We mould plastic and foam components and assemble electronics on our own lines, and now want a finished product for toy shops.
It is a remote-controlled toy quadcopter of foam, shaped like a delta-winged jet. The handset already exists.

1. Volume is 200,000 a year, put together by hand on our lines. No part may go on the wrong way round or in the wrong place.
2. Its shop box takes a craft of at most 260 mm long, 230 mm wide and 45 mm high. It must stand on its own feet and take off from a floor.
3. Flying mass is at most 55 g.
4. It hovers for 6 minutes on one charge of a 3.7 V pack. With the pack half empty, full thrust must still be 1.5 times the weight, so that it can flip.
5. The pack comes out by hand and charges outside the craft from a USB-C cable within 2 hours. The user must not be able to reach the cell.
6. The body must ring every rotor, so that a wall, a chair leg or a hand coming from the side meets soft material before a blade.
7. It must fly on after a fall of 1.5 m onto a hard floor, whichever way it lands.
8. It answers our 2.4 GHz handset at 100 m in the open.
9. It takes off, holds its height and lands by itself on command. One power button on top switches it on and off.
10. A jammed rotor must stop all motors within a second, and a short circuit must not overheat the pack.
11. A broken propeller can be replaced at home without tools.

# The design

**What 55 grams and six minutes ask of each rotor**

I aim at 48 g, which leaves 7 g in hand. Each rotor then carries 12 g in a hover. With the pack half empty, the four together must still pull 1.5 × 48 = 72 g. A fall from 1.5 m brings 0.048 × 9.81 × 1.5 = 0.7 J, which the foam has to take before the motors do.

**Four ducts in a delta**

The rotors can form a square or a plus. In this outline, a square at the same 62 mm spacing leaves at best about 2 mm of foam between a duct and the wing's edge. Grown to the 260 mm limit the wing would hold it well, but with about a fifth more plan area and no more thrust. The plus follows the delta: nose and tail rotors 47.5 mm from the centre, wing rotors 40 mm. Its thinnest ring, behind the tail rotor, is over 4 mm. Nose and tail turn clockwise and the wing pair anticlockwise, so the difference between the pairs gives yaw.

The ducts are 23.7 mm in radius at the belly and open upward by 3° for the mould. At blade height that leaves 3.8 mm round a 41 mm propeller. The blades' leading edges rise up to 2 mm above the wing, where a finger sliding in over a bare wing would touch them. So a foam rim 3 mm high and about 3 mm thick stands round the wing and tail ducts; at the nose the engine humps and the spine stand higher than the blades. Between the wing ducts 32.6 mm remain, enough for a core 25 mm wide.

**Direct drive**

Gears would allow slower, larger propellers. At the size limit these grow only to about 45 mm. Ideal hover power falls as one over the diameter, so the gain is 9 %, for eight gears and four more shafts. I press each propeller straight on the shaft of a 7 × 16 mm coreless motor.

- Thrust: I estimate 27 g at 3.7 V and 37,000 rpm. Hover then needs about 24,500 rpm, since 27 × (24.5/37)² = 11.8 g.
- Torque needed: 0.45 mN m in a hover, and 0.45 × (37/24.5)² = 1.03 at 37,000 rpm.
- Torque given: a 17,000 rpm/V winding makes 0.56 mN m per ampere, so about 1.1 mN m at the 2 A limit, less friction. That leaves almost nothing over at 37,000 rpm; with all four on the cell, the rotors turn slower and need 0.8 to 0.9.
- Bearings: the two bushes in the bought motor.

**Foam for the shape, a frame for the forces**

A formed skin of 0.3 mm on both faces would weigh 15,400 mm² × 2 × 0.3 mm × 1.05 mg/mm³ = 9.7 g before any duct walls, and would cushion little. Expanded polypropylene at 45 g/L gives the whole solid body for 7.6 g. Steam-chest moulding suits the volume; the mould parts at a seam round the wing's edge.

Foam holds neither screws nor motors true, so a polypropylene cross frame carries both. Each arm is a channel 3.8 mm wide and 4 mm high with 1 mm walls, open downward. One newton at a motor acts 28 mm from the core: 28 N mm / 6.2 mm³ = 4.5 MPa at the arm's root, nearly four times the load of full thrust. The arm's two walls run on through the core as ribs.

Each motor sits in a cup whose bore grips its foot. A cap with three sprung loops holds it down.

**One stack of screws**

Four 1.7 × 10 mm screws go from the belly tray through the frame into the posts of the top cover. Tray, frame and posts meet plastic to plastic, so creep in the foam can't loosen them. The cover only squeezes a foam shelf by 0.4 mm. The battery pack hides the screw heads.

The flight board's two screws are only 6 mm long and in the tray's wells would bite just 1.5 mm into the posts. Their heads are therefore 3.8 mm wide, too wide for the 3.4 mm wells; left standing on the tray, such a screw ends short of the post. A 10 mm screw in the flight board sticks out under the frame and stops the tray.

Cover, frame, caps and propellers are polypropylene, which suits the bending button, snap loops and press fits. Tray and pack are ABS, for a firm latch and a welded lid. All are injection moulded.

**A pack that slides and clicks**

A loose cell on a lead is lighter, but leaves cell and plug in the user's hands. I enclose the 350 mAh cell with its charge board in a case with a welded lid. The pack enters the belly 4 mm aft of its place, slides forward over four claws and clicks past a spring tongue. Two blades under the flight board enter its socket on the way, so no battery lead is needed.

In a hover the craft draws 2.4 A: 0.35 Ah / 2.4 A = 8.7 minutes, or 7 if a fifth stays in the cell. Full throttle takes 6.8 A and the controller's limit is 8 A, against 8.75 A from the cell and 10 A through the connector. A 10 A fuse and a protection circuit guard against shorts. Charging at 0.3 A takes 350/300 = 1.2 hours plus the final taper.

**Boards and leads**

The flight board lies level under the cover. It carries the controller, receiver, inertial sensor, barometer, power switch and four motor stages. The aerial is a bent wire about 29 mm long, near a quarter wave at 2.4 GHz. A tongue in the cover is the button: 0.3 mm free, then 0.25 mm of switch travel.

Each motor's two leads climb a slot in the cup, run in the arm's channel between two gripping ribs, and end in a keyed plug pressed up into the board. None crosses the foam or a moving joint.

**Building and mending it**

1. Put motors and caps in the frame, then screw down the flight board.
2. Press in the motor plugs and lay the leads from below.
3. In a nest that admits frame and body nose forward only, lower the foam over the frame, add cover and tray, and drive four screws.
4. Press on the propellers with the cups supported.
5. Solder the cell to the charge board in the open, lower both into the case and weld the lid.
6. Slide in the pack.

With the pack out, the same four screws open the craft.

**Check against the brief**

1. Assembly: partly missed. Cover, tray and pack fit one way only. Turned round, the body is stopped only by its own foam against the frame's eye and could be forced on, so the assembly nest, which is still to be made, has to admit both nose forward only. The flight board's screws don't enter the tray's wells. A propeller or motor of the wrong hand still fits; blade shape and lead colours must tell them apart. Each hand of motor needs its own plug and shaft diameter, with propeller bores to match, so far apart that a wrong propeller won't go on or drops off.
2. Size: met, at about 235 × 205 × 40 mm against 260 × 230 × 45. The craft stands on three foam feet, with the pack 1.6 mm clear of the floor; take-off from a floor is to be tested.
3. Mass: not shown yet. 48 g is the middle of an estimate from 42 to 55 g, which reaches the limit of 55 g; the first craft must be weighed and balanced.
4. Hover: about 7 minutes by estimate, to be tested. Thrust with the pack half empty: 4 × 20 / 48 = 1.67, also an estimate to be tested. At 55 g both would miss, with 80 / 55 = 1.45 and 7 × (48/55)^1.5 = 5.7 minutes. A craft above 53 g must be lightened before release, starting with the foam.
5. Pack: USB-C and the closed cell are met. It should unlatch at a push of roughly 9 N; that and the charging time are to be tested.
6. Rings: met. Round every rotor the foam rises more than 2.5 mm above the wing and the blades at most 2 mm, so a wall, a chair leg or a hand from the side meets foam first. A finger from above or below can still touch the blades. Box and leaflet must warn of them; whether that is enough on a toy is a question to you and a toy-safety laboratory, still unanswered. If it isn't, the ducts need grilles, and the craft stronger motors and a larger cell: grilles that took a tenth of the thrust would cut the hover to about 7 × 0.9^1.5 = 6 minutes and the thrust with the pack half empty to 1.67 × 0.9 = 1.5 times the weight, before their own weight counts.
7. Fall: to be tested. The pack hangs 1.6 mm and the cups 1.8 mm above the floor, so a hard flat landing reaches them: to stop the craft in 1.6 mm the feet would have to push with 0.7 J / 1.6 mm = 440 N, far more than such small pieces of foam bear. Before release the feet must grow, with 5 mm of height left, and pack and cups be shown to take the rest.
8. Reach of 100 m: to be tested.
9. One button on top: met. Switching off, take-off, height hold and landing rest on firmware, to be tested.
10. Jam: the controller is to stop all motors after 0.3 s; this is firmware, to be tested. So is the fuse and protection circuit's response to a short.
11. Propellers: they pull off and press on, with a finger behind the cup. The force is to be tested. The press fit strains the plastic at the bore by 0.05/0.75, nearly 7 %, or by 0.08/0.72 = 11 % in a bore 0.03 mm under size, and will relax. So the bore must be gauged, and the grip of the loosest propellers tested again after weeks on the shaft.

**Still open**

The model that follows doesn't show these changes yet:

- Motors and propellers that can't be mixed up (1): hold up release. A second kind of plug needs its own room among the bays in the frame's core, which already share their ribs. The motor's maker must offer a second shaft diameter. A trial must then show how far apart the two have to be: a 1 mm shaft stretches a 0.75 mm bore by 0.25/0.75 = 33 %, which polypropylene can survive, so a wrong propeller might still be forced on.
- Longer feet (7): hold up release. They can grow by at most 5 mm, and drop tests must then show that pack and cups take the rest of the blow.

design.py (build123d, millimetres) builds the pieces and their assembly, and ends with product, the parts list, where each made piece names the folder of its shop programs. Its other words: bodies: what moves as one, the first standing still; joins: how the copies of a body hold; joints: a tree, each at 0 in the pose drawn; after: joints that move first; holds_by: the pair that keeps a setting, or hand, or load; stops: copies that meet at the end of a range; followers: pushed along until they touch; cables: drawn only; order: each copy with the way it comes from, and how far; show: about six seconds of the product at work; limbs: a latch, tab or flap that bends as part of its piece; yearly: how many are made in a year; spec: the ratings, loads, sizes and flows of such a product; drives: what moves each axis; balances: it walks, flies, swims or balances; tolerances: datums, sizes and fits that matter, by piece. Part 1 of 2:

FILE: design.py
"""Jet-shaped foam quadcopter: nose toward -y, left wing toward +x, origin under the middle of the four rotors."""
import functools
import math

from build123d import *


# Rotors
PITCH_ARM, ROLL_ARM = 47.5, 40
ROTORS = {"nose": (0, -PITCH_ARM), "right": (-ROLL_ARM, 0), "tail": (0, PITCH_ARM), "left": (ROLL_ARM, 0)}
HEADING = {name: math.degrees(math.atan2(y, x)) for name, (x, y) in ROTORS.items()}
BLADE_ANGLE = {"nose": 43, "right": -39, "tail": -51, "left": 46}
CLOCKWISE, ANTICLOCKWISE = ("nose", "tail"), ("right", "left")

# All plastic mouldings
WALL, PLATE, DRAFT, PLAY = 1, 1.2, 1, 0.1
SCREW_D, SCREW_HEAD_D, SCREW_HEAD_H, SCREW_CLEAR_D, PILOT_D = 1.7, 3.2, 1.4, 1.9, 1.35  # tapping screw 1.7
CORE_SCREW_L, BOARD_SCREW_L = 10, 6
BOARD_SCREW_HEAD_D = 3.8  # too wide for the tray's screw wells
POST_X, POST_Y = 10.5, 13
POSTS = [(i * POST_X, j * POST_Y) for i in (-1, 1) for j in (-1, 1)]

# Foam body
BELLY_Z, WING_UNDER_Z, SEAM_Z, WING_TOP_Z, VALLEY_Z = 15, 20.5, 24.5, 26, 31.2
FOAM_DRAFT, WING_EDGE_R, SEAM_STEP, SUNK = 3, 1.2, 0.2, 1
DUCT_R = 23.7
RIM_R, RIM_Z = 27.5, 29  # foam rims round the wing and tail ducts, higher than the blades
VALLEY_W, VALLEY_L = 30, 70
PLAN = [(0, -154.5, 5), (14.5, -124.5, 120), (35, -60, 25), (104, 33, 4), (90, 50.5, 4), (63.5, 46.5, 4), (22, 88.5, 3), (0, 76, 3)]  # x, y, corner radius
ROW_STEP, FLANK_LEAN, END_RAKE = 5, 0.12, 0.25
HUMP = [  # y, inner foot, crest, outer foot, top, fullness inside and outside
    (-88, 2, 6, 13, 28, 0.6, 0.5), (-78, 2, 8, 18, 31, 0.6, 0.55), (-65, 2, 9, 23.5, 32.7, 0.6, 0.55), (-47, 3, 11, 28.5, 34.5, 0.7, 0.45),
    (-25, 5, 16, 32.5, 36, 0.75, 0.6), (0, 8, 20, 35.5, 36.5, 0.8, 0.65), (20, 8.5, 23, 37.5, 36.5, 0.8, 0.75), (45, 8, 22, 38, 35.5, 0.8, 0.6),
    (60, 7.5, 20, 36.5, 35.3, 0.6, 0.45), (68, 7.5, 20, 35.5, 35.3, 0.5, 0.45), (71.5, 7.5, 21, 35, 31.8, 0.7, 0.65), (76, 7.5, 21, 33, 30.8, 0.7, 0.65)]
SPINE = [(-145.5, 1, 26), (-143, 3.6, 27.7), (-136, 7.2, 30), (-124, 11.3, 32.5), (-111, 13.3, 34), (-98, 14.5, 35.5), (-80, 15.5, 38), (-70, 15.5, 39.3), (-60, 15.5, 39.5)]  # y, half width, top
KEEL = [(-145.5, 1, 20.7), (-142, 4.3, 18.5), (-136, 7.2, 16.8), (-128, 9.8, 15.4), (-117, 11.5, 14.5), (-96, 13.2, 14), (-75, 15, 14), (-60, 15.5, 14)]  # y, half width, underside
SPINE_FULL, KEEL_FULL = 0.4, 0.85
CANOPY_AT, CANOPY_L, CANOPY_R, CANOPY_TILT = (0, -98, 32), 46, 7.7, 6
CANOPY_BOW_Y, CANOPY_BOW_R, CANOPY_BOW_DEPTH = -4.5, 1, 0.5
SILL_Y, SILL_W, SILL_L, SILL_H = -99, 17.4, 44, 0.6
BELLY = [  # runs of points from nose to tail: x, y at the flat belly, then x, y where the flank meets the wing
    [(0, -73, 0, -78), (14, -70, 16, -75), (24, -63, 28, -66), (31, -53, 35, -55), (35, -38, 40, -47), (36, -27, 42, -45)],
    [(36, -27, 42, -45), (49, -24.5, 54, -31), (60, -16.5, 63.5, -18), (66, -2, 77, 0), (64, 12, 88, 15), (53, 24, 94, 23)],
    [(53, 24, 94, 23), (50, 34, 66, 43)], [(50, 34, 66, 43), (34, 40, 40, 58)], [(34, 40, 40, 58), (32, 56, 33, 73)], [(32, 56, 33, 73), (0, 56, 0, 73)]]
BELLY_LEVELS = [(BELLY_Z, 0), (16, 0.27), (18, 0.57), (21, 1)]  # z, share of the way out
FEET = [(0, -104), (-46.5, 36.5), (46.5, 36.5)]
FOOT_W, FOOT_L, FOOT_Z, FOOT_R = 13.5, 17, 7.5, 1
STEP_W, STEP_L, STEP_Z = 10.5, 14, 6.5
WHEEL_W, WHEEL_L, WHEEL_R, WHEEL_DRAFT = 8.5, 12, 4.8, 6
POCKET_TOP_Z, POCKET_PLAY, POCKET_DRAFT, LEDGE_Z = 25.5, 0.3, 1.5, 28.7
OPENING_W, OPENING_L = 15, 29
FOAM_SQUEEZE = 0.4  # the cover presses the ledge down by this

# Motor: coreless 716
MOTOR_D, MOTOR_L, MOTOR_Z, MOTOR_EDGE = 7, 16, 5.5, 0.3
MOTOR_BOSS_D, MOTOR_BOSS_H, SHAFT_D, SHAFT_OUT, SHAFT_PLAY = 2.6, 0.8, 0.8, 6, 0.04
NIB_R, NIB_T, NIB_W, NIB_H = 2, 0.8, 1.8, 1  # where the leads leave the rear cap
MOTOR_TOP_Z = MOTOR_Z + MOTOR_L

# Propeller
PROP_R, PROP_Z = 20.5, 26.2
HUB_D, HUB_UP, HUB_DOWN, HUB_EDGE_R, NECK_D, NECK_DOWN = 3.8, 2.5, 1.4, 0.7, 3.2, 2.5
RECESS_D, RECESS_DEPTH, PIP_D = 2.2, 0.4, 1
PROP_BORE_D, PROP_BORE_TOL, BORE_LEAD = 0.75, 0.03, 0.3  # blind: its floor stops on the end of the 0.8 shaft
BLADE = [  # radius, half width, angle, thickness; the outer half is thickened so that the mould fills
    (1, 1.2, 32, 1.1), (3, 1.9, 32, 1), (5.5, 2.6, 30, 0.95), (8.5, 3.1, 26.5, 0.9), (11.5, 3.3, 23, 0.85), (14.5, 3.15, 19.5, 0.85),
    (17, 2.7, 17, 0.8), (18.8, 2.1, 15.5, 0.8), (19.9, 1.35, 15, 0.75), (PROP_R, 0.5, 14.5, 0.5)]
AEROFOIL = [(-1, 0), (-0.65, 0.78), (-0.25, 0.97), (0.3, 1), (0.7, 0.8), (1, 0)]  # place on the chord from the trailing to the leading edge, share of the thickness
BLADE_EDGE, CAMBER = 0.25, 0.05

# Cross frame
FRAME_Z, DECK_Z = 16.5, 20.5
CEILING_Z = DECK_Z - WALL
CORE_W, CORE_L, CORE_R, LOBE_D, SPIGOT_DEPTH = 25, 39, 3, 5.2, 0.6
ARM_W = 3.8
CHANNEL_W = ARM_W - 2 * WALL
CUP_D, CUP_BORE_D, CUP_DRAFT, BORE_DRAFT, CUP_LEDGE_D, CUP_LEAD = 9.3, 6.9, 0.75, 0.55, 5.6, 0.3
CUP_RIM_Z, CONE_Z, NUB_Z, NUB_D, NUB_HOLE_D = 4.4, 3, 1.8, 2.8, 1
WINDOW_W, WINDOW_R, WINDOW_Z = 2.6, 2.2, 13
CUP_TOP_Z = MOTOR_TOP_Z - PLAY
BARB_ANGLES, BARB_W, BARB_R, BARB_LAND, BARB_H = (-90, 0, 90), 1.8, 5.2, 0.4, 2
BOARD_Z, BOARD_T = 22, 0.8
BOARD_SCREWS, BOARD_RESTS = [(-8.3, 7.5), (8.3, -7.5)], [(-8.3, -7.5), (8.3, 7.5)]
BOSS_D, REST_D, PIN_D, PIN_HOLE_D, PIN_Z = 3.4, 2.4, 1.4, 1.6, 23
REST_W = 3  # under the switch, where it takes the finger's push
BAY_W, BAY_L, BAY_TAPER, RIB_T = 5.2, 5.4, 4, 1.1  # each arm's two walls run on through the core, round the bay of its motor plug
BAY_START = {"nose": BAY_W / 2 + RIB_T, "right": 0.7, "tail": BAY_W / 2 + RIB_T, "left": 0.7}  # from the middle
NIP_D, NIP_GAP, NIP_BACK = 1, 1.2, 9  # two ribs in each channel grip the leads
CLOCK_AT, CLOCK_D, CLOCK_PIN_D, CLOCK_PIN_Z = (13.5, -18), 3.9, 1.8, 18.5  # one eye on the frame lets foam body and tray on one way round only

# Motor cap
CAP_D, CAP_T, CAP_EDGE_R, COLLAR_D, COLLAR_H = 8.2, 1.1, 0.5, 4.4, 0.4
CAP_LEAD = 0.4  # finds the motor's boss
LOOP_R, LOOP_W, LOOP_Z = (CUP_D - PLAY) / 2, 4.2, 15.1

# Top cover
COVER_Z, COVER_W, COVER_L = 31, 14, 31
BRIM_W, BRIM_Z, RAIL_X, RAIL_W, RAIL_Z = 19.4, 29.9, 8.8, 1.3, 30.6
COVER_EDGE_R, LUG_D, LUG_Z, LUG_EDGE_R, WELL_D, WELL_DEPTH = 0.4, 5.2, 30.3, 0.5, 3.2, 0.7
POST_D, HOLLOW_W = 3.6, 13
FIN_AT, FIN_W, FIN_Z = (-6.8, -POST_Y), 1.6, 17.5  # turned round, the cover stands on this fin and no screw reaches it
BUTTON_R, BUTTON_SLIT, BUTTON_NECK_W, BUTTON_TURN = 4.4, 0.7, 5.8, 4.3
SPRING_Y, SPRING_W, SPRING_L, SPRING_T = -1, 11.6, 13.6, 0.9  # the tongue and the plate at its root are thinned from below
SYMBOL_R, SYMBOL_W, SYMBOL_GAP, SYMBOL_DEPTH = 3.1, 0.8, 3.2, 0.2
STEM_Y, STEM_D, STEM_GAP = 3, 2.2, 0.3

# Belly tray
TRAY_Z = 13.8
TRAY_CORNERS = [(13, 26.5), (19.5, 13.5)]
TAB_W, TAB_L = 3.5, {"nose": 4.5, "right": 1.5, "tail": 4.5, "left": 1.5}
PLINTH_Z, PLINTH_REAR_Y, PLINTH_TOP, PLINTH_FOOT, PLINTH_R = 11.3, 19.5, (27.6, -19.9), (29.4, -22.8), 1  # width, y of the front
SEAT_Z, GUIDE_Z, GUIDE_Y, GUIDE_L = 15.4, 17.5, 7, 6
CLAW_OUT, CLAW_L, ENTRY = 1, 3, 0.4  # the pack hangs on four claws; lead-in of claws, plinth and lid
PACK_SLIDE, PACK_BACK = 4, 4.5  # the pack goes in this far aft of its place; its rear stop
TONGUE_W, TONGUE_ROOT_Y, TONGUE_WINDOW_Y, DETENT_Y = 10, 18, 11, 6.3  # spring tongue whose cross bar lies behind a ridge on the pack
DETENT_W, DETENT_H, DETENT_LAND, DETENT_PRELOAD, DETENT_TURN = 4, 0.8, 0.4, 0.15, 4.3

# Battery pack
PACK_W, PACK_L, PACK_Y, PACK_Z, PACK_R, PACK_EDGE_R, PACK_DRAFT = 25, 42, 2.5, 1.6, 1.2, 0.4, 0.5
PACK_PLAY = 0.2  # on each side, in the tray
PACK_FRONT_Y, LID_TOP_Z, FLOOR_Z = PACK_Y - PACK_L / 2, TRAY_Z - PLAY, PACK_Z + WALL
LID_Z, TRACK_Z = LID_TOP_Z - WALL, PLINTH_Z - PACK_PLAY
NOTCH_W, NOTCH_YS, NOTCH_X = 5, (PACK_Y - 11, PACK_Y + 11), 11.5
TRACK_L = PACK_SLIDE + CLAW_L / 2 + PACK_PLAY + NOTCH_W / 2  # a notch and the rebate behind it
LAMP_AT, LAMP_HOLE_D = (-2, -15), 1.2
HOOD_W, HOOD_L, HOOD_Z = 15.4, 19, 16.2  # over the sockets and the chips
CELL_W, CELL_L, CELL_T, CELL_R = 20, 35, 7.5, 1.5  # pouch cell 752035
CELL_PLAY, CELL_SWELL = 0.4, 1  # at each end; above it
CELL_Y = PACK_Y + PACK_L / 2 - WALL - PLAY - CELL_PLAY - CELL_L / 2
CELL_TOP_Z = FLOOR_Z + CELL_T
TAG_X, TAG_W, TAG_T, TAG_OUT, TAG_FOOT = 4.3, 2, 0.15, 2, 1.8  # the cell's two nickel tags
FILM_W, FILM_L, FILM_T, FILM_OUT = 15, 19, 0.1, 1.5  # on the cell, under the charge board and out under the socket's tails
PAD_W, PAD_L, PAD_T, PAD_Y = 16, 8, 4, 9.5  # the lid squeezes it by a third
CHARGER_W, CHARGER_REAR_W, CHARGER_FRONT_Y, CHARGER_STEP_Y, CHARGER_REAR_Y = 20.6, 22.6, -17.4, -1.6, 4.5
CHARGER_Z = CELL_TOP_Z + CELL_SWELL
CHARGER_TOP_Z = CHARGER_Z + BOARD_T
CHARGER_PINS, CHARGER_HOLE_D, SHELF_Y = [(-8.7, -15.3), (8.7, -15.3)], 1.5, 2  # the pins take the push of the USB-C plug
USB_W, USB_H, USB_L, USB_MOUTH, USB_TONGUE = 8.94, 3.26, 6.8, (8.34, 2.56, 6.2), (6.69, 0.7, 4.45)  # USB Type-C receptacle
USB_X = -2.1
SOCKET_X, SOCKET_W, SOCKET_L, SOCKET_TAIL_Y = 5.15, 5, 6, -13.7  # two-way blade connector of 2.5 pitch
CONTACT_PITCH, CONTACT_T, CONTACT_L, CONTACT_H, TAIL_D, TAIL_HOLE_D = 2.5, 0.6, 3, 3.4, 1.1, 1.3
PLUG_AT, PLUG_L, PLUG_Z = (SOCKET_X, -16.7), 3.4, HOOD_Z + PACK_PLAY

# Flight board
BOARD_W, BOARD_WAIST_L, BOARD_END_W, BOARD_FRONT_Y, BOARD_REAR_Y, BOARD_R = 22, 21, 16.4, -18.4, 18, 1
BOARD_TOP_Z = BOARD_Z + BOARD_T
HEADER_W, HEADER_L, HEADER_H, HEADER_WALL, HEADER_KEY, HEADER_PITCH = 4.2, 4.5, 1.6, 0.3, 0.8, 1.2  # Molex Pico-EZmate, two ways
HEADER_GRIP = 0.04  # the plug is so much wider than its pocket
HEADER_START = {name: start + (BAY_W - HEADER_W) / 2 for name, start in BAY_START.items()}
SWITCH_W, SWITCH_L, SWITCH_H, KEY_D, KEY_H, KEY_TRAVEL = 4.2, 2.8, 1.4, 1.6, 0.5, 0.25
BARO_AT, BARO_W, BARO_L, BARO_H, BARO_PAD_W, BARO_PAD_T = (4.5, 12), 2, 2.5, 0.95, 4.6, 3
AERIAL_AT, AERIAL_D, AERIAL_RISE, AERIAL_RUN, AERIAL_R = (-6, 13.8), 0.5, 6, 24, 1.5  # a quarter wave at 2.4 GHz
LEAD_D, BEND = 0.6, 3  # bend radius in diameters

STANDING = (Align.CENTER, Align.CENTER, Align.MIN)


def slope(degrees):
    return math.tan(math.radians(degrees))


def level(z):
    return Plane.XY.offset(z)


def turned(name, along, across, z):
    """A point given along and across one rotor's arm, from the middle of the craft."""
    c, s = math.cos(math.radians(HEADING[name])), math.sin(math.radians(HEADING[name]))
    return round(along * c - across * s, 3), round(along * s + across * c, 3), z


def reach(name):
    return math.hypot(*ROTORS[name])


def evened(rows):
    """Rows at even steps, on curves that pass through the given ones and never overshoot them."""
    steps = [math.hypot(b[0] - a[0], 2 * max(abs(v - u) for u, v in zip(a[1:], b[1:]))) for a, b in zip(rows, rows[1:])]
    rates = [[(v - u) / h for u, v in zip(a, b)] for a, b, h in zip(rows, rows[1:], steps)]
    slopes = [rates[0], *([2 * p * q / (p + q) if p * q > 0 else 0 for p, q in zip(a, b)] for a, b in zip(rates, rates[1:])), rates[-1]]
    out, count = [], round(sum(steps) / ROW_STEP)
    for i in range(count + 1):
        s, k = i * sum(steps) / count, 0
        while k < len(steps) - 1 and s > steps[k]:
            s, k = s - steps[k], k + 1
        t, h = s / steps[k], steps[k]
        out.append([(1 + 2 * t) * (1 - t) ** 2 * a + t * (1 - t) ** 2 * h * p + t * t * (3 - 2 * t) * b + t * t * (t - 1) * h * q
                    for a, b, p, q in zip(rows[k], rows[k + 1], slopes[k], slopes[k + 1])])
    return out


def arch(y, x0, crest, x1, top, full0, full1, foot, rake=0):
    """One section of a ridge: two leaning flanks that meet level at the crest."""
    def at(x, z):
        return x, y - rake * (z - foot), z
    with BuildLine() as line:
        for x, full in ((x0, full0), (x1, full1)):
            Bezier(at(x, foot), at(x + FLANK_LEAN * (crest - x), foot + full * (top - foot)), at(crest + full * (x - crest), top), at(crest, top))
        Line(at(x1, foot), at(x0, foot))
    return Face(Wire(line.edges()))


def wing_plan(inset=0):
    corners = PLAN + [(-x, y, r) for x, y, r in PLAN[-2:0:-1]]
    with BuildSketch(level(SEAM_Z)) as plan:
        Polygon(*[c[:2] for c in corners], align=None)
        for x, y, r in corners:
            fillet(plan.vertices().sort_by_distance((x, y, 0))[0], r)
        if inset:
            offset(amount=-inset)
    return plan.sketch


def belly_outline(z, share):
    with BuildLine() as line:
        for run in BELLY:
            for side in (1, -1):
                points = [(side * (x + share * (u - x)), y + share * (v - y), z) for x, y, u, v in run]
                Spline(*points) if len(points) > 2 else Line(*points)
    return Face(Wire(line.edges()))


def make_duct():
    """The room of one duct, about its rotor's axis."""
    low, high = BELLY_Z - 3, 45
    with BuildPart() as duct:
        with Locations((0, 0, low)):
            Cone(DUCT_R + (low - BELLY_Z) * slope(FOAM_DRAFT), DUCT_R + (high - BELLY_Z) * slope(FOAM_DRAFT), high - low, align=STANDING)
    return duct.part


def make_foot():
    with BuildPart() as wheel:
        with BuildSketch(level(FOOT_Z)):
            Rectangle(WHEEL_W, WHEEL_L)
        extrude(amount=-FOOT_Z, taper=WHEEL_DRAFT)
        fillet(wheel.edges().group_by(Axis.Z)[0].filter_by(Axis.X), WHEEL_R)
        fillet([e for e in wheel.edges() if abs(e.center().X) > 1 and e.center().Z < FOOT_Z - 0.1], FOOT_R)
    with BuildPart() as foot:
        for width, length, low in ((FOOT_W, FOOT_L, FOOT_Z), (STEP_W, STEP_L, STEP_Z)):
            with BuildSketch(level(low)):
                RectangleRounded(width, length, 1.5 * FOOT_R)
            extrude(amount=WING_UNDER_Z + SUNK - low, taper=-FOAM_DRAFT)
        fillet(foot.faces().filter_by(Plane.XY).sort_by(Axis.Z)[1].outer_wire().edges(), FOOT_R)
        add(wheel)
    return foot.part


def make_canopy():
    with BuildPart() as canopy:
        with BuildSketch():
            Ellipse(CANOPY_R, CANOPY_L / 2)
            split(bisect_by=Plane.YZ)
            with Locations((CANOPY_R * math.sqrt(1 - (2 * CANOPY_BOW_Y / CANOPY_L) ** 2) + CANOPY_BOW_R - CANOPY_BOW_DEPTH, CANOPY_BOW_Y)):
                Circle(CANOPY_BOW_R, mode=Mode.SUBTRACT)
        revolve(axis=Axis.Y)
    return canopy.part


def spine_sections(lift=0):
    return [arch(y, -w, 0, w, z + lift, SPINE_FULL, SPINE_FULL, WING_TOP_Z - SUNK + lift) for y, w, z in evened(SPINE)]


def make_sill():
    """The raised frame round the canopy's foot."""
    with BuildPart() as sill:
        for z, grow in ((CANOPY_AT[2], 0), (SPINE[-1][2] + SUNK, -SUNK)):
            with BuildSketch(level(z - SUNK)):
                with Locations((0, SILL_Y)):
                    Ellipse((SILL_W + grow) / 2, (SILL_L + grow) / 2)
        loft()
        loft(spine_sections(SILL_H), mode=Mode.INTERSECT)
    return sill.part


def make_core_block(low, high, draft, grow=0):
    """The frame's core with its four screw lobes, solid."""
    with BuildPart() as block:
        with BuildSketch(level(low)):
            RectangleRounded(CORE_W + 2 * grow, CORE_L + 2 * grow, CORE_R + grow)
        extrude(amount=high - low, taper=draft)
        with Locations(*[(x, y, low) for x, y in POSTS]):
            Cone(LOBE_D / 2 + grow, LOBE_D / 2 + grow - (high - low) * slope(draft), high - low, align=STANDING)
    return block.part


def make_pocket():
    """The room in the belly for the frame's core, arms and clocking eye."""
    with BuildPart() as pocket:
        add(make_core_block(BELLY_Z - SUNK, POCKET_TOP_Z, POCKET_DRAFT, POCKET_PLAY + PLAY))
        with BuildSketch(level(BELLY_Z - SUNK)):
            Rectangle(2 * (ROLL_ARM - DUCT_R + 2), ARM_W + 2 * POCKET_PLAY)
            Rectangle(ARM_W + 2 * POCKET_PLAY, 2 * (PITCH_ARM - DUCT_R + 2))
            with Locations(CLOCK_AT):
                Circle(CLOCK_D / 2 + POCKET_PLAY + PLAY)
        extrude(amount=DECK_Z - BELLY_Z + SUNK, taper=POCKET_DRAFT)
    return pocket.part


@functools.cache
def make_body():
    foot, canopy, sill, duct = make_foot(), make_canopy(), make_sill(), make_duct()
    top, under = WING_TOP_Z - SUNK, WING_UNDER_Z + SUNK
    with BuildPart() as body:
        # Wing plate, with the mould's seam round its edge
        extrude(wing_plan(), amount=WING_TOP_Z - SEAM_Z, dir=(0, 0, 1), taper=FOAM_DRAFT)
        extrude(wing_plan(SEAM_STEP), amount=SEAM_Z - WING_UNDER_Z, dir=(0, 0, -1), taper=FOAM_DRAFT)
        fillet(body.edges().group_by(Axis.Z)[-1] + body.edges().group_by(Axis.Z)[0], WING_EDGE_R)
        # Engine humps, the valley between them, spine and canopy
        for side in (1, -1):
            loft([arch(y, side * a, side * c, side * b, z, f, g, top, END_RAKE * max(y, 0) / HUMP[-1][0]) for y, a, c, b, z, f, g in evened(HUMP)])
        with BuildSketch(level(WING_TOP_Z)):
            Rectangle(VALLEY_W, VALLEY_L)
        extrude(amount=VALLEY_Z - WING_TOP_Z)
        loft(spine_sections())
        add(sill)
        with Locations(Location(CANOPY_AT, (CANOPY_TILT, 0, 0))):
            add(canopy, rotation=(0, 90, 0))
        # Belly, keel and feet
        loft([belly_outline(*level) for level in BELLY_LEVELS])
        loft([arch(y, -w, 0, w, z, KEEL_FULL, KEEL_FULL, under) for y, w, z in evened(KEEL)])
        with Locations(*FEET):
            add(foot)
        # Ducts, with a rim round all but the nose's, where humps and spine stand higher than the blades
        with Locations(*[(*ROTORS[name], top) for name in ("right", "tail", "left")]):
            Cone(RIM_R, RIM_R - (RIM_Z - top) * slope(FOAM_DRAFT), RIM_Z - top, align=STANDING)
        with Locations(*ROTORS.values()):
            add(duct, mode=Mode.SUBTRACT)
        # Pocket from below, recess for the top cover, and the opening in the ledge between them
        add(make_pocket(), mode=Mode.SUBTRACT)
        with BuildSketch(level(LEDGE_Z + FOAM_SQUEEZE)):
            Rectangle(BRIM_W + 4 * PLAY, COVER_L + 2 * PLAY)
            with Locations(*POSTS):
                Circle(LUG_D / 2 + 2 * PLAY)
        extrude(amount=SPINE[-1][2] - LEDGE_Z, taper=-FOAM_DRAFT, mode=Mode.SUBTRACT)
        with BuildSketch(level(POCKET_TOP_Z)):
            Rectangle(OPENING_W, OPENING_L)
            with GridLocations(0, 2 * POST_Y, 1, 2):
                SlotCenterToCenter(2 * POST_X, POST_D + 4 * PLAY)
        extrude(amount=LEDGE_Z + FOAM_SQUEEZE - POCKET_TOP_Z, taper=-POCKET_DRAFT, mode=Mode.SUBTRACT)
    return body.part


def make_window(top, width=WINDOW_W, inner=WINDOW_R):
    """The room of one window in a motor cup, toward +x and open downward."""
    with BuildPart() as window:
        with BuildSketch(level(top)):
            with Locations((inner, 0)):
                Rectangle(CUP_D / 2, width, align=(Align.MIN, Align.CENTER))
        extrude(amount=-top, taper=-CUP_DRAFT)
    return window.part


def cup_hollow():
    """Half section of the room in a motor cup."""
    bore, ledge = CUP_BORE_D / 2, CUP_LEDGE_D / 2
    waist = bore + (WINDOW_Z - MOTOR_Z) * slope(BORE_DRAFT)
    mouth = waist + (CEILING_Z - WINDOW_Z) * slope(CUP_DRAFT)
    with BuildSketch(Plane.XZ) as hollow:
        Polygon((0, 0), (NUB_HOLE_D / 2, 0), (NUB_HOLE_D / 2, CONE_Z + WALL), (NUB_D / 2, CONE_Z + WALL), (ledge, MOTOR_Z - 2 * CUP_LEAD), (ledge, MOTOR_Z), (bore, MOTOR_Z),
                (waist, WINDOW_Z), (mouth, CEILING_Z), (mouth + 2 * PLAY, CUP_TOP_Z), (0, CUP_TOP_Z), align=None)
    return hollow.sketch


def make_barb():
    """A ramp on the cup's wall, toward +x, over which one loop of the motor cap snaps."""
    root = (CUP_D - WALL) / 2
    with BuildPart() as barb:
        with BuildSketch(Plane.XZ):
            Polygon((root, FRAME_Z), (BARB_R, FRAME_Z), (BARB_R, FRAME_Z + BARB_LAND), (root, FRAME_Z + BARB_LAND + BARB_H), align=None)
        extrude(amount=BARB_W / 2, both=True)
    return barb.part


def make_arm(length):
    """One arm with its motor cup: the cup at the origin, the arm toward -x."""
    barb, window, r, lean = make_barb(), make_window(WINDOW_Z), CUP_D / 2, slope(CUP_DRAFT)
    with BuildPart() as arm:
        with BuildSketch(Plane.XZ):
            Polygon((0, NUB_Z), (NUB_D / 2 - PLAY, NUB_Z), (NUB_D / 2, CONE_Z), (r - 2 * CUP_LEAD, CUP_RIM_Z), (r - lean * (FRAME_Z - MOTOR_Z), MOTOR_Z), (r, FRAME_Z),
                    (r - lean * (CUP_TOP_Z - FRAME_Z), CUP_TOP_Z), (0, CUP_TOP_Z), align=None)
        revolve(axis=Axis.Z)
        with BuildSketch(level(FRAME_Z)):
            Rectangle(length, ARM_W, align=(Align.MAX, Align.CENTER))
        extrude(amount=DECK_Z - FRAME_Z, taper=DRAFT)
        revolve(cup_hollow(), axis=Axis.Z, mode=Mode.SUBTRACT)
        # Windows, and the slot in which the leads climb
        with PolarLocations(0, 4):
            add(window, mode=Mode.SUBTRACT)
        add(make_window(CEILING_Z, CHANNEL_W - PLAY), rotation=(0, 0, 180), mode=Mode.SUBTRACT)
        add(make_window(MOTOR_Z, NIB_W + 2 * PLAY, NIB_R - NIB_T / 2 - PLAY), rotation=(0, 0, 180), mode=Mode.SUBTRACT)
        with Locations(*[Rotation(0, 0, a) for a in BARB_ANGLES]):
            add(barb)
    return arm.part


def bay_outline(name, z, wall=0):
    """The bay of one motor plug, which narrows to the arm's channel; with wall, the outside of the ribs round it."""
    start, wide, narrow = BAY_START[name], BAY_W / 2 + wall, CHANNEL_W / 2 + wall
    half = [(start - wall, wide), (start + BAY_L + wall / 4, wide), (start + BAY_L + BAY_TAPER + wall / 4, narrow)]
    if wall:
        half.append((reach(name) - DUCT_R, narrow))
    with BuildSketch(level(z)) as outline:
        Polygon(*[(u, -v) for u, v in half], *half[::-1], align=None, rotation=HEADING[name])
    return outline.sketch


@functools.cache
def make_frame():
    arms = {name: make_arm(reach(name) - CORE_W / 4) for name in ROTORS}
    with BuildPart() as frame:
        # Core, arms and clocking eye
        add(make_core_block(FRAME_Z, DECK_Z, DRAFT))
        for name, arm in arms.items():
            with Locations(Location(ROTORS[name], HEADING[name])):
                add(arm)
        with Locations((*CLOCK_AT, FRAME_Z)):
            Cone(CLOCK_D / 2, CLOCK_D / 2 - (DECK_Z - FRAME_Z) * slope(DRAFT), DECK_Z - FRAME_Z, align=STANDING)
            bore = (CLOCK_PIN_D + PLAY) / 2
            Cone(bore, bore + (DECK_Z - FRAME_Z) * slope(DRAFT), DECK_Z - FRAME_Z, align=STANDING, mode=Mode.SUBTRACT)
            Cone(bore + CUP_LEAD, bore - CUP_LEAD, 2 * CUP_LEAD, align=STANDING, mode=Mode.SUBTRACT)
        # The hollows under the deck, between the ribs and the battery plug's sleeve, and a channel for the leads under each arm
        with BuildSketch(level(FRAME_Z)):
            RectangleRounded(CORE_W - 2 * WALL, CORE_L - 2 * WALL, CORE_R - WALL)
            with Locations(*POSTS):
                Circle(LOBE_D / 2 - WALL / 2, mode=Mode.SUBTRACT)
            with Locations(PLUG_AT):
                Rectangle(SOCKET_W + 2 * PLATE, PLUG_L + 2 * PLATE, mode=Mode.SUBTRACT)
            for name in ROTORS:
                add(bay_outline(name, 0, RIB_T), mode=Mode.SUBTRACT)
                with Locations(Location(turned(name, BAY_START[name] + BAY_L, 0, 0), HEADING[name])):
                    Rectangle(reach(name) - MOTOR_D / 2 - BAY_START[name] - BAY_L, CHANNEL_W, align=(Align.MIN, Align.CENTER))
                with Locations(*[turned(name, reach(name) - NIP_BACK, side * (NIP_GAP + NIP_D) / 2, 0) for side in (1, -1)]):
                    Circle(NIP_D / 2, mode=Mode.SUBTRACT)
        extrude(amount=CEILING_Z - FRAME_Z, mode=Mode.SUBTRACT)
        # Bays for the motor plugs, the sleeve's bore, and the slot for the cover's fin
        for name in ROTORS:
            extrude(bay_outline(name, FRAME_Z), amount=CEILING_Z - FRAME_Z, dir=(0, 0, 1), mode=Mode.SUBTRACT)
            extrude(bay_outline(name, CEILING_Z), amount=WALL, dir=(0, 0, 1), taper=-DRAFT, mode=Mode.SUBTRACT)
        with BuildSketch(level(DECK_Z)):
            with Locations(PLUG_AT):
                Rectangle(SOCKET_W + 2 * PLAY, PLUG_L + 2 * PLAY)
        extrude(amount=FRAME_Z - DECK_Z, taper=-BORE_DRAFT, mode=Mode.SUBTRACT)
        with BuildSketch(level(CEILING_Z)):
            with Locations(FIN_AT):
                Rectangle(FIN_W + 4 * PLAY, WALL + 6 * PLAY)
        extrude(amount=WALL, mode=Mode.SUBTRACT)
        # Bosses, rests and locating pins for the flight board
        with Locations(*[(x, y, CEILING_Z) for x, y in BOARD_SCREWS]):
            Cylinder(BOSS_D / 2, BOARD_Z - CEILING_Z, align=STANDING)
        with Locations(*[(x, y, FRAME_Z) for x, y in BOARD_SCREWS]):
            Cone(BOSS_D / 2, BOSS_D / 2 + (CEILING_Z - FRAME_Z) * slope(DRAFT), CEILING_Z - FRAME_Z, align=STANDING)
        with Locations((0, (BAY_W + RIB_T) / 2, DECK_Z)):
            Box(REST_W, RIB_T - 2 * PLAY, BOARD_Z - DECK_Z, align=STANDING)
        with Locations(*[(x, y, DECK_Z) for x, y in BOARD_RESTS]):
            Cylinder(REST_D / 2, BOARD_Z - DECK_Z, align=STANDING)
            Cylinder(PIN_D / 2, PIN_Z - DECK_Z, align=STANDING)
        with Locations(*[(x, y, BOARD_Z) for x, y in BOARD_SCREWS]):
            CounterSinkHole(PILOT_D / 2, SCREW_CLEAR_D / 2, BOARD_Z - FRAME_Z, 90)
        # Screw holes with seats for the cover's posts
        with Locations(*[(x, y, DECK_Z) for x, y in POSTS]):
            CounterBoreHole(SCREW_CLEAR_D / 2, POST_D / 2 + PLAY / 2, SPIGOT_DEPTH, DECK_Z - FRAME_Z)
    return frame.part


def make_loop():
    """One spring loop of the motor cap, toward +x."""
    top, out, lean = MOTOR_TOP_Z + CAP_T - 2 * PLAY, LOOP_R + WALL, (MOTOR_TOP_Z - LOOP_Z) * slope(CUP_DRAFT)
    with BuildPart() as loop:
        with BuildSketch(Plane.XZ):
            Polygon((CAP_D / 4, MOTOR_TOP_Z), (LOOP_R, MOTOR_TOP_Z), (LOOP_R + lean, LOOP_Z + CUP_LEAD), (LOOP_R + lean + CUP_LEAD, LOOP_Z), (out + lean, LOOP_Z),
                    (out, MOTOR_TOP_Z), (LOOP_R + 2 * PLAY, top), (CAP_D / 4, top), align=None)
        extrude(amount=LOOP_W, both=True)
        with BuildSketch(level(LOOP_Z)):
            Rectangle(2 * CUP_D, LOOP_W)
        extrude(amount=top - LOOP_Z, taper=BORE_DRAFT, mode=Mode.INTERSECT)
        with BuildSketch(level(FRAME_Z - 2 * PLAY)):
            Rectangle(2 * CUP_D, BARB_W + 2 * PLAY)
        extrude(amount=top - LOOP_Z, taper=-BORE_DRAFT, mode=Mode.SUBTRACT)
    return loop.part


@functools.cache
def make_motor_cap():
    loop = make_loop()
    with BuildPart() as cap:
        with Locations((0, 0, MOTOR_TOP_Z)):
            Cylinder(CAP_D / 2, CAP_T, align=STANDING)
        fillet(cap.edges().group_by(Axis.Z)[-1], CAP_EDGE_R)
        with Locations(*[Rotation(0, 0, a) for a in BARB_ANGLES]):
            add(loop)
        with Locations((0, 0, MOTOR_TOP_Z + CAP_T)):
            Cone(COLLAR_D / 2, (COLLAR_D - COLLAR_H) / 2, COLLAR_H, align=STANDING)
        with Locations(Location((0, 0, MOTOR_TOP_Z), (180, 0, 0))):
            CounterSinkHole(MOTOR_BOSS_D / 2, MOTOR_BOSS_D / 2 + CAP_LEAD, CAP_T + COLLAR_H, 90)
    return cap.part


@functools.cache
def make_top_cover():
    stem_z = BOARD_TOP_Z + SWITCH_H + KEY_H + STEM_GAP
    with BuildPart() as lug:
        with Locations((0, 0, LEDGE_Z)):
            Cylinder(LUG_D / 2, LUG_Z - LEDGE_Z, align=STANDING)
        fillet(lug.edges().group_by(Axis.Z)[-1], LUG_EDGE_R)
        with BuildSketch(Plane.XZ):
            foot, r = DECK_Z - SPIGOT_DEPTH, POST_D / 2
            Polygon((0, foot), (r - CUP_LEAD, foot), (r, foot + CUP_LEAD), (r + (LEDGE_Z - foot) * slope(CUP_DRAFT), LEDGE_Z), (0, LEDGE_Z), align=None)
        revolve(axis=Axis.Z)
    with BuildPart() as cover:
        # Plate on its brim, with a rail along each side
        with BuildSketch(Plane.XZ) as section:
            steps = [(COVER_W, COVER_Z), (BRIM_W, BRIM_Z)]
            for width, top in steps:
                with Locations((0, LEDGE_Z)):
                    Rectangle(width, top - LEDGE_Z, align=(Align.CENTER, Align.MIN))
            fillet([v for v in section.vertices() if any(abs(abs(v.X) - w / 2) + abs(v.Y - z) < 1e-6 for w, z in steps)], COVER_EDGE_R)
        extrude(amount=COVER_L / 2, both=True)
        with BuildSketch(Plane.XZ) as rails:
            with Locations((-RAIL_X, LEDGE_Z), (RAIL_X, LEDGE_Z)):
                Rectangle(RAIL_W, RAIL_Z - LEDGE_Z, align=(Align.CENTER, Align.MIN))
            fillet(rails.vertices().group_by(Axis.Y)[-1], COVER_EDGE_R)
        extrude(amount=POST_Y - WELL_D / 2, both=True)
        with BuildSketch(level(LEDGE_Z)):
            Rectangle(HOLLOW_W, COVER_L - PLATE)
        extrude(amount=COVER_Z - PLATE - LEDGE_Z, taper=30, mode=Mode.SUBTRACT)
        # Corner posts, each with a well in its lug
        with Locations(*POSTS):
            add(lug)
        with Locations(*[(x, y, LUG_Z) for x, y in POSTS]):
            Hole(WELL_D / 2, WELL_DEPTH)
        with Locations(*[(x, y, foot) for x, y in POSTS]):
            Cone(PILOT_D / 2, PILOT_D / 2 - (LEDGE_Z - foot) * slope(BORE_DRAFT), LEDGE_Z - foot, align=STANDING, mode=Mode.SUBTRACT)
            Cone(SCREW_CLEAR_D / 2, PILOT_D / 2 - PLAY, 2 * CUP_LEAD, align=STANDING, mode=Mode.SUBTRACT)
        # Button: a tongue freed by a slit, its symbol, and the stem that reaches the switch
        with BuildSketch(level(COVER_Z)):
            Circle(BUTTON_R + BUTTON_SLIT)
            Circle(BUTTON_R, mode=Mode.SUBTRACT)
            Rectangle(BUTTON_NECK_W, 2 * BUTTON_R, align=(Align.CENTER, Align.MAX), mode=Mode.SUBTRACT)
        extrude(amount=-PLATE, mode=Mode.SUBTRACT)
        with BuildSketch(level(COVER_Z - PLATE)):
            with Locations((0, SPRING_Y)):
                RectangleRounded(SPRING_W, SPRING_L, 2 * WALL)
        extrude(amount=PLATE - SPRING_T, mode=Mode.SUBTRACT)
        with BuildSketch(level(COVER_Z)):
            Circle(SYMBOL_R + SYMBOL_W / 2)
            Circle(SYMBOL_R - SYMBOL_W / 2, mode=Mode.SUBTRACT)
            Rectangle(SYMBOL_GAP, 2 * BUTTON_R, align=(Align.CENTER, Align.MAX), mode=Mode.SUBTRACT)
            with Locations((0, -SYMBOL_R / 2)):
                SlotCenterToCenter(SYMBOL_R, SYMBOL_W, rotation=90)
        extrude(amount=-SYMBOL_DEPTH, mode=Mode.SUBTRACT)
        with Locations((0, STEM_Y, stem_z)):
            Cone(STEM_D / 2 - PLAY, STEM_D / 2, COVER_Z - SPRING_T - stem_z, align=STANDING)
        # Clocking fin, webbed to its post
        with BuildSketch(level(FIN_Z)):
            with Locations(FIN_AT):
                Rectangle(FIN_W, WALL)
        extrude(amount=COVER_Z - PLATE - FIN_Z, taper=-BORE_DRAFT)
        with BuildSketch(level(DECK_Z + CUP_LEAD)):
            with Locations(FIN_AT):
                Rectangle(POST_X + FIN_AT[0] - POST_D / 3, WALL - PLAY, align=(Align.MAX, Align.CENTER))
        extrude(amount=LEDGE_Z - DECK_Z - CUP_LEAD, taper=-BORE_DRAFT)
    return cover.part


def plinth_outline(z, width, front):
    with BuildSketch(level(z)) as outline:
        with Locations((0, front)):
            RectangleRounded(width, PLINTH_REAR_Y - front, PLINTH_R, align=(Align.CENTER, Align.MIN))
    return outline.sketch


def make_plinth_groove():
    """Cores out the plinth's sloping front from above."""
    inner = PACK_FRONT_Y - PACK_PLAY - WALL
    with BuildPart() as groove:
        with BuildSketch(Plane.YZ):
            Polygon((inner, BELLY_Z), (PLINTH_FOOT[1] + WALL, BELLY_Z), (PLINTH_FOOT[1] + WALL + PLAY, TRAY_Z + 3 * PLAY), (inner - PLAY, PLINTH_Z + 1.5 * WALL), align=None)
        extrude(amount=PACK_W / 2 - WALL, both=True)
    return groove.part


def bay_mouth(z, grow):
    """The room for the pack in the plinth, whose front wall is its stop."""
    with BuildSketch(level(z)) as outline:
        with Locations((0, PACK_FRONT_Y - grow)):
            RectangleRounded(PACK_W + 2 * (PACK_PLAY + grow), PACK_L, PACK_R + grow, align=(Align.CENTER, Align.MIN))
    return outline.sketch


CLAW_PLACES = [(side * (PACK_W / 2 + PACK_PLAY), y + PACK_SLIDE) for y in NOTCH_YS for side in (1, -1)]


def make_claw():
    """One ledge in the plinth. Its rear ramp lifts the pack as this slides forward."""
    with BuildPart() as claw:
        with BuildSketch(Plane.YZ) as side:
            with Locations((0, PLINTH_Z)):
                Rectangle(CLAW_L, LID_Z - PLINTH_Z, align=(Align.CENTER, Align.MIN))
            chamfer([v for v in side.vertices() if v.X > 0 or v.Y < LID_Z - PLAY], ENTRY)
        extrude(amount=CLAW_OUT, both=True)
    return claw.part


def make_claw_windows():
    """The openings in the tray's plate over the claws."""
    low = LID_Z - ENTRY - PLAY
    with BuildPart() as windows:
        with Locations(*[(x - math.copysign(CLAW_OUT / 2, x), y, low) for x, y in CLAW_PLACES]):
            Box(CLAW_OUT + 2 * PLAY, CLAW_L + 2 * PLAY, BELLY_Z - low, align=STANDING)
    return windows.part


@functools.cache
def make_tray():
    claw, windows = make_claw(), make_claw_windows()
    half = TRAY_CORNERS + [(x, -y) for x, y in TRAY_CORNERS[::-1]]
    with BuildPart() as tray:
        # Plate that follows the ducts, with a tab under each arm
        with BuildSketch(level(TRAY_Z)):
            Polygon(*(half + [(-x, -y) for x, y in half])[::-1], align=None)
            with Locations(*ROTORS.values()):
                Circle(DUCT_R + PLAY, mode=Mode.SUBTRACT)
            for name in ROTORS:
                Rectangle(reach(name) - DUCT_R + TAB_L[name], TAB_W, align=(Align.MIN, Align.CENTER), rotation=HEADING[name])
        extrude(amount=BELLY_Z - TRAY_Z)
        # Ribs that keep the leads in the arms, one that backs the tongue's root, and guides inside the frame's walls
        with BuildSketch(level(BELLY_Z)):
            for name in ROTORS:
                with Locations(Location(turned(name, reach(name) - DUCT_R + TAB_L[name], 0, 0), HEADING[name])):
                    Rectangle(PLATE, TAB_W, align=(Align.MAX, Align.CENTER))
            with Locations((0, CORE_L / 2)):
                Rectangle(HOOD_W, PLATE, align=(Align.CENTER, Align.MAX))
        extrude(amount=FRAME_Z - BELLY_Z)
        with BuildSketch(level(BELLY_Z)):
            with GridLocations(CORE_W - 2 * WALL - PLATE - 2 * PLAY, 2 * GUIDE_Y, 2, 2):
                Rectangle(PLATE, GUIDE_L)
        extrude(amount=GUIDE_Z - BELLY_Z)
        chamfer(tray.edges().group_by(Axis.Z)[-1].filter_by(Axis.Y), CUP_LEAD)
        # Clocking pin
        with Locations((*CLOCK_AT, BELLY_Z)):
            Cylinder(CLOCK_PIN_D / 2, CLOCK_PIN_Z - BELLY_Z, align=STANDING)
        chamfer(tray.edges().group_by(Axis.Z)[-1], CUP_LEAD)
        # Plinth round the battery bay, flared at its mouth and open to the rear, and the claws in it
        loft([plinth_outline(TRAY_Z, *PLINTH_FOOT), plinth_outline(PLINTH_Z, *PLINTH_TOP)])
        loft([bay_mouth(TRAY_Z, 0), bay_mouth(PLINTH_Z + ENTRY, PLAY / 2), bay_mouth(PLINTH_Z, ENTRY)], ruled=True, mode=Mode.SUBTRACT)
        add(make_plinth_groove(), mode=Mode.SUBTRACT)
        add(windows, mode=Mode.SUBTRACT)
        with Locations(*CLAW_PLACES):
            add(claw)
        # Screw bosses, their heads sunk above the pack
        with Locations(*[(x, y, BELLY_Z) for x, y in POSTS]):
            Cylinder(LOBE_D / 2 + PLAY / 2, FRAME_Z - BELLY_Z, align=STANDING)
        with Locations(*[Location((x, y, TRAY_Z), (180, 0, 0)) for x, y in POSTS]):
            Cylinder(SCREW_HEAD_D / 2 + PLAY, SEAT_Z - TRAY_Z, align=(Align.CENTER, Align.CENTER, Align.MAX), mode=Mode.SUBTRACT)
            Cylinder(SCREW_CLEAR_D / 2, FRAME_Z - TRAY_Z, align=(Align.CENTER, Align.CENTER, Align.MAX), mode=Mode.SUBTRACT)
        # The opening in which the pack's hood slides, and the slits and window of the detent's tongue
        with BuildSketch(level(TRAY_Z)):
            with Locations((0, PACK_FRONT_Y)):
                RectangleRounded(HOOD_W + 2 * PACK_PLAY, HOOD_L + PACK_BACK, WALL / 2, align=(Align.CENTER, Align.MIN))
                Rectangle(TONGUE_W + WALL, DETENT_Y - WALL - PACK_FRONT_Y, align=(Align.CENTER, Align.MIN))
            with Locations(*[(side * (TONGUE_W + WALL) / 2, TONGUE_ROOT_Y / 2) for side in (1, -1)]):
                SlotOverall(TONGUE_ROOT_Y, WALL, rotation=90)
            with Locations((0, DETENT_Y + WALL)):
                Rectangle(DETENT_W + 4 * PACK_PLAY, TONGUE_WINDOW_Y - DETENT_Y - WALL, align=(Align.CENTER, Align.MIN))
        extrude(amount=BELLY_Z - TRAY_Z, mode=Mode.SUBTRACT)
        # Ramps on both sides of the tongue's cross bar
        with BuildSketch(Plane.YZ):
            for way in (1, -1):
                land, end = DETENT_Y + way * DETENT_LAND / 2, DETENT_Y + way * WALL
                Polygon(*[(land, TRAY_Z), (end, TRAY_Z), (end, TRAY_Z + WALL - DETENT_LAND / 2)][::way], align=None)
        extrude(amount=DETENT_W / 2 + 2 * PACK_PLAY, both=True, mode=Mode.SUBTRACT)
    return tray.part


def pack_outline(z, inset=0):
    with BuildSketch(level(z)) as outline:
        with Locations((0, PACK_Y)):
            RectangleRounded(PACK_W - 2 * inset, PACK_L - 2 * inset, max(PACK_R - inset, WALL / 2))
    return outline.sketch


def notches(z, length, grow=0):
    """Four patches at the pack's sides, each from the front of a notch aft."""
    with BuildSketch(level(z)) as patches:
        with Locations(*[(side * (NOTCH_X + WALL), y + (length - NOTCH_W) / 2) for y in NOTCH_YS for side in (1, -1)]):
            Rectangle(2 * (WALL + grow), length + 2 * grow)
    return patches.sketch


def make_socket_openings():
    """The room for both sockets in the front of case and lid."""
    with BuildPart() as openings:
        with BuildSketch(Plane.XZ.offset(-PACK_FRONT_Y)):
            with Locations((USB_X, CHARGER_TOP_Z + USB_H / 2)):
                RectangleRounded(USB_W + 2 * PLAY, USB_H + PLAY, USB_H / 3)
            with Locations(((SOCKET_X + USB_X) / 2, CHARGER_TOP_Z - PLAY / 2)):
                Rectangle(SOCKET_X - USB_X, USB_H + PLAY, align=(Align.CENTER, Align.MIN))
        extrude(amount=WALL + PLAY, both=True)
        with Locations((SOCKET_X, PACK_FRONT_Y - WALL, CHARGER_TOP_Z - PLAY / 2)):
            Box(SOCKET_W + 2 * PLAY, SOCKET_L + WALL + PLAY, HOOD_Z - CHARGER_Z, align=(Align.CENTER, Align.MIN, Align.MIN))
    return openings.part

@functools.cache
def make_battery_case():
    openings = make_socket_openings()
    with BuildPart() as case:
        extrude(pack_outline(LID_Z), amount=PACK_Z - LID_Z, taper=PACK_DRAFT)
        fillet(case.edges().group_by(Axis.Z)[0], PACK_EDGE_R)
        extrude(pack_outline(LID_Z, WALL), amount=FLOOR_Z - LID_Z, taper=PACK_DRAFT, mode=Mode.SUBTRACT)
        fillet(case.faces().filter_by(Plane.XY).sort_by(Axis.Z)[1].edges(), WALL / 3)
        # The wall steps in behind each notch and its rebate, and centres the cell
        with BuildSketch(level(LID_Z)):
            add(notches(0, TRACK_L, WALL - PLAY / 2))
            add(pack_outline(0, WALL / 2), mode=Mode.INTERSECT)
        extrude(amount=FLOOR_Z - LID_Z, taper=-PACK_DRAFT)
        # The tray's claws pass down the notches, and along the rebates under the lid's edge
        extrude(notches(LID_Z, NOTCH_W), amount=PACK_Z - LID_Z, taper=-PACK_DRAFT, mode=Mode.SUBTRACT)
        extrude(notches(LID_Z, TRACK_L), amount=TRACK_Z - LID_Z, mode=Mode.SUBTRACT)
        # The charge board lies on two posts, whose ribs stop the cell, and on two shelves
        with BuildSketch(level(CHARGER_Z)):
            with Locations(*CHARGER_PINS):
                Circle(REST_D / 2)
            with Locations(*[(x, PACK_FRONT_Y + WALL / 2) for x, y in CHARGER_PINS]):
                Rectangle(WALL - PLAY, CELL_Y - CELL_L / 2 - CELL_PLAY - PLAY - PACK_FRONT_Y - WALL / 2, align=(Align.CENTER, Align.MIN))
            with GridLocations(2 * NOTCH_X - WALL / 2, 0, 2, 1):
                with Locations((0, SHELF_Y)):
                    Rectangle(1.4 * WALL, WALL)
        extrude(amount=FLOOR_Z - CHARGER_Z, taper=-PACK_DRAFT)
        with Locations(*[(x, y, CHARGER_Z) for x, y in CHARGER_PINS]):
            Cylinder(PIN_D / 2, BOARD_T, align=STANDING)
        with Locations(*[(x, y, CHARGER_TOP_Z) for x, y in CHARGER_PINS]):
            Cone(PIN_D / 2, PIN_D / 2 - CUP_LEAD, 2 * CUP_LEAD, align=STANDING)
        add(openings, mode=Mode.SUBTRACT)
        with Locations((*LAMP_AT, FLOOR_Z)):
            Hole(LAMP_HOLE_D / 2, WALL)
    return case.part


@functools.cache
def make_battery_lid():
    openings, hood_at = make_socket_openings(), (0, PACK_FRONT_Y + HOOD_L / 2)
    with BuildPart() as lid:
        # Plate and hood
        with BuildSketch(level(LID_Z)):
            add(pack_outline(0))
            add(notches(0, NOTCH_W), mode=Mode.SUBTRACT)
        extrude(amount=WALL)
        chamfer(lid.edges().group_by(Axis.Z)[-1], ENTRY)
        with BuildSketch(level(LID_Z)):
            with Locations(hood_at):
                RectangleRounded(HOOD_W, HOOD_L, WALL)
        extrude(amount=HOOD_Z - LID_Z)
        chamfer(lid.edges().group_by(Axis.Z)[-1], ENTRY)
        with BuildSketch(level(LID_Z)):
            with Locations(hood_at):
                Rectangle(HOOD_W - 2 * WALL, HOOD_L - 2 * WALL)
        extrude(amount=HOOD_Z - WALL - LID_Z, mode=Mode.SUBTRACT)
        # A lip that locates it in the case for welding, and holds the charge board down
        with BuildSketch(level(LID_Z)):
            add(pack_outline(0, WALL + PLAY / 2))
            add(pack_outline(0, 2 * WALL), mode=Mode.SUBTRACT)
            add(notches(0, TRACK_L, WALL + PLAY), mode=Mode.SUBTRACT)
            with Locations(hood_at):
                Rectangle(HOOD_W + 2 * PLAY, HOOD_L, mode=Mode.SUBTRACT)
        extrude(amount=CHARGER_TOP_Z - LID_Z)
        # Ridge of the detent: the tongue presses on its rear flank, and so holds the pack against its stop
        with BuildSketch(Plane.YZ):
            crest, rise = DETENT_Y - DETENT_LAND / 2 - DETENT_H + DETENT_PRELOAD, TRAY_Z + DETENT_H - LID_TOP_Z
            Polygon((crest - DETENT_LAND - rise, LID_TOP_Z), (crest + rise, LID_TOP_Z), (crest, LID_TOP_Z + rise), (crest - DETENT_LAND, LID_TOP_Z + rise), align=None)
        extrude(amount=DETENT_W / 2, both=True)
        add(openings, mode=Mode.SUBTRACT)
    return lid.part


def blade_line(r, half, angle, thickness, hand, side):
    """Points of a blade's back (side 1), face (-1) or camber line (0), from the trailing edge up to the leading edge."""
    return [(r, hand * u * half, half * (u * slope(angle) + 2 * CAMBER * (1 - u * u)) + side * (BLADE_EDGE + share * (thickness - BLADE_EDGE)) / 2) for u, share in AEROFOIL]


def blade_section(row, hand):
    back, face = blade_line(*row, hand, 1), blade_line(*row, hand, -1)
    chord = [u for u, share in AEROFOIL]
    return Face(Wire([Edge.make_spline([Vector(p) for p in back], parameters=chord), Edge.make_line(back[-1], face[-1]),
                      Edge.make_spline([Vector(p) for p in face], parameters=chord), Edge.make_line(face[0], back[0])]))


def make_propeller(hand):
    """hand: 1 turns anticlockwise seen from above, -1 clockwise. The blades lie along x, about z = 0."""
    with BuildPart() as blade:
        loft([blade_section(row, hand) for row in BLADE])
    with BuildPart() as propeller:
        with BuildSketch(Plane.XZ) as hub:
            Polygon((0, -NECK_DOWN), (NECK_D / 2, -NECK_DOWN), (NECK_D / 2, -HUB_DOWN - 3 * PLAY), (HUB_D / 2, -HUB_DOWN), (HUB_D / 2, HUB_UP), (0, HUB_UP), align=None)
            fillet(hub.vertices().sort_by_distance((HUB_D, HUB_UP))[0], HUB_EDGE_R)
        revolve(axis=Axis.Z)
        with PolarLocations(0, 2):
            add(blade)
        with BuildSketch(level(HUB_UP)):
            Circle(RECESS_D / 2)
            Circle(PIP_D / 2, mode=Mode.SUBTRACT)
        extrude(amount=-RECESS_DEPTH, mode=Mode.SUBTRACT)
        with Locations(Location((0, 0, -NECK_DOWN), (180, 0, 0))):
            CounterSinkHole(PROP_BORE_D / 2, PROP_BORE_D / 2 + BORE_LEAD, MOTOR_TOP_Z + SHAFT_OUT - PROP_Z + NECK_DOWN, 90)
    return propeller.part


def make_clockwise_propeller():
    return make_propeller(-1)


def make_anticlockwise_propeller():
    return make_propeller(1)


def make_motor():
    with BuildPart() as motor:
        Cylinder(MOTOR_D / 2, MOTOR_L, align=STANDING)
        chamfer(motor.edges().group_by(Axis.Z)[0], MOTOR_EDGE)
        Cylinder(MOTOR_BOSS_D / 2, MOTOR_L + MOTOR_BOSS_H, align=STANDING)
        with Locations((-NIB_R, 0, -NIB_H)):
            Box(NIB_T, NIB_W, NIB_H, align=STANDING)
        with Locations((0, 0, MOTOR_L + MOTOR_BOSS_H)):
            Hole((SHAFT_D + SHAFT_PLAY) / 2, MOTOR_L + MOTOR_BOSS_H - WALL)
    return motor.part


def make_motor_shaft():
    with BuildPart() as shaft:
        with Locations((0, 0, WALL)):
            Cylinder(SHAFT_D / 2, MOTOR_L + SHAFT_OUT - WALL, align=STANDING)
    return shaft.part


BOARD_OUTLINE = [(BOARD_END_W / 2, BOARD_FRONT_Y), (BOARD_END_W / 2, -BOARD_WAIST_L / 2), (BOARD_W / 2, -BOARD_WAIST_L / 2), (BOARD_W / 2, BOARD_WAIST_L / 2),
                 (BOARD_END_W / 2, BOARD_WAIST_L / 2), (BOARD_END_W / 2, BOARD_REAR_Y), (-BOARD_END_W / 2, BOARD_REAR_Y), (-BOARD_END_W / 2, BOARD_WAIST_L / 2),
                 (-BOARD_W / 2, BOARD_WAIST_L / 2), (-BOARD_W / 2, -BOARD_WAIST_L / 2), *[(FIN_AT[0] + (FIN_W + WALL) / 2, y) for y in (-BOARD_WAIST_L / 2, BOARD_FRONT_Y)]]
CHARGER_OUTLINE = [(i * w / 2, y) for i in (1, -1) for w, y in [(CHARGER_W, CHARGER_FRONT_Y), (CHARGER_W, CHARGER_STEP_Y), (CHARGER_REAR_W, CHARGER_STEP_Y + 1.5 * BOARD_R),
                                                                (CHARGER_REAR_W, CHARGER_REAR_Y)][::i]]
CONTACT_XS = (SOCKET_X - CONTACT_PITCH / 2, SOCKET_X + CONTACT_PITCH / 2)  # plus, minus
PLUG_TAILS, SOCKET_TAILS = ([(x, y) for x in CONTACT_XS] for y in (PLUG_AT[1], SOCKET_TAIL_Y))


def board_outline(corners):
    with BuildSketch() as outline:
        Polygon(*corners, align=None)
        fillet(outline.vertices(), BOARD_R - PLAY)
    return outline.sketch


def make_flight_board():
    with BuildPart() as board:
        extrude(board_outline(BOARD_OUTLINE), amount=BOARD_T)
        for d, places in ((SCREW_CLEAR_D, BOARD_SCREWS), (PIN_HOLE_D, BOARD_RESTS), (TAIL_HOLE_D, PLUG_TAILS), (AERIAL_D + 2 * PLAY, [AERIAL_AT])):
            with Locations(*places):
                Hole(d / 2)
    return board.part


def make_charge_board():
    with BuildPart() as board:
        extrude(board_outline(CHARGER_OUTLINE), amount=BOARD_T)
        for d, places in ((CHARGER_HOLE_D, CHARGER_PINS), (TAIL_HOLE_D, SOCKET_TAILS)):
            with Locations(*places):
                Hole(d / 2)
    return board.part


def make_aerial():
    with BuildPart() as aerial:
        with BuildLine(Plane.YZ) as path:
            FilletPolyline((0, 0), (0, AERIAL_RISE), (-AERIAL_RUN, AERIAL_RISE), radius=AERIAL_R)
        with BuildSketch():
            Circle(AERIAL_D / 2)
        sweep(path=path.line)
    return aerial.part


def make_sheet_pad(width, length, thickness):
    with BuildPart() as pad:
        with BuildSketch():
            RectangleRounded(width, length, WALL)
        extrude(amount=thickness)
    return pad.part


def make_cell_pad():
    return make_sheet_pad(PAD_W, PAD_L, PAD_T)


def make_barometer_pad():
    return make_sheet_pad(BARO_PAD_W, BARO_PAD_W, BARO_PAD_T)


def make_film():
    with BuildPart() as film:
        Box(FILM_W, FILM_L, FILM_T, align=(Align.CENTER, Align.MIN, Align.MIN))
    return film.part


def make_cell():
    with BuildPart() as cell:
        Box(CELL_W, CELL_L, CELL_T, align=STANDING)
        fillet(cell.edges().filter_by(Axis.Y), CELL_R)
        # Tags, cranked up to the underside of the charge board
        for side in (1, -1):
            with BuildSketch(Plane.YZ.offset(side * TAG_X)):
                with Locations((-CELL_L / 2, CELL_T - CELL_R)):
                    Rectangle(TAG_OUT, TAG_T, align=(Align.MAX, Align.MIN))
                with Locations((-CELL_L / 2 - TAG_OUT + TAG_T, CELL_T + CELL_SWELL)):
                    Rectangle(TAG_T, CELL_R + CELL_SWELL, align=Align.MAX)
                    Rectangle(TAG_FOOT, TAG_T, align=Align.MAX)
            extrude(amount=TAG_W / 2, both=True)
    return cell.part


def make_usb_socket():
    """Its mouth lies at y = 0 and faces -y."""
    with BuildPart() as socket:
        with BuildSketch(Plane.XZ):
            with Locations((0, USB_H / 2)):
                RectangleRounded(USB_W, USB_H, USB_H / 2.5)
        extrude(amount=-USB_L)
        with BuildSketch(Plane.XZ):
            with Locations((0, USB_H / 2)):
                SlotOverall(*USB_MOUTH[:2])
        extrude(amount=-USB_MOUTH[2], mode=Mode.SUBTRACT)
        with Locations((0, USB_MOUTH[2], USB_H / 2)):
            Box(USB_TONGUE[0], USB_TONGUE[2], USB_TONGUE[1], align=(Align.CENTER, Align.MAX, Align.CENTER))
    return socket.part
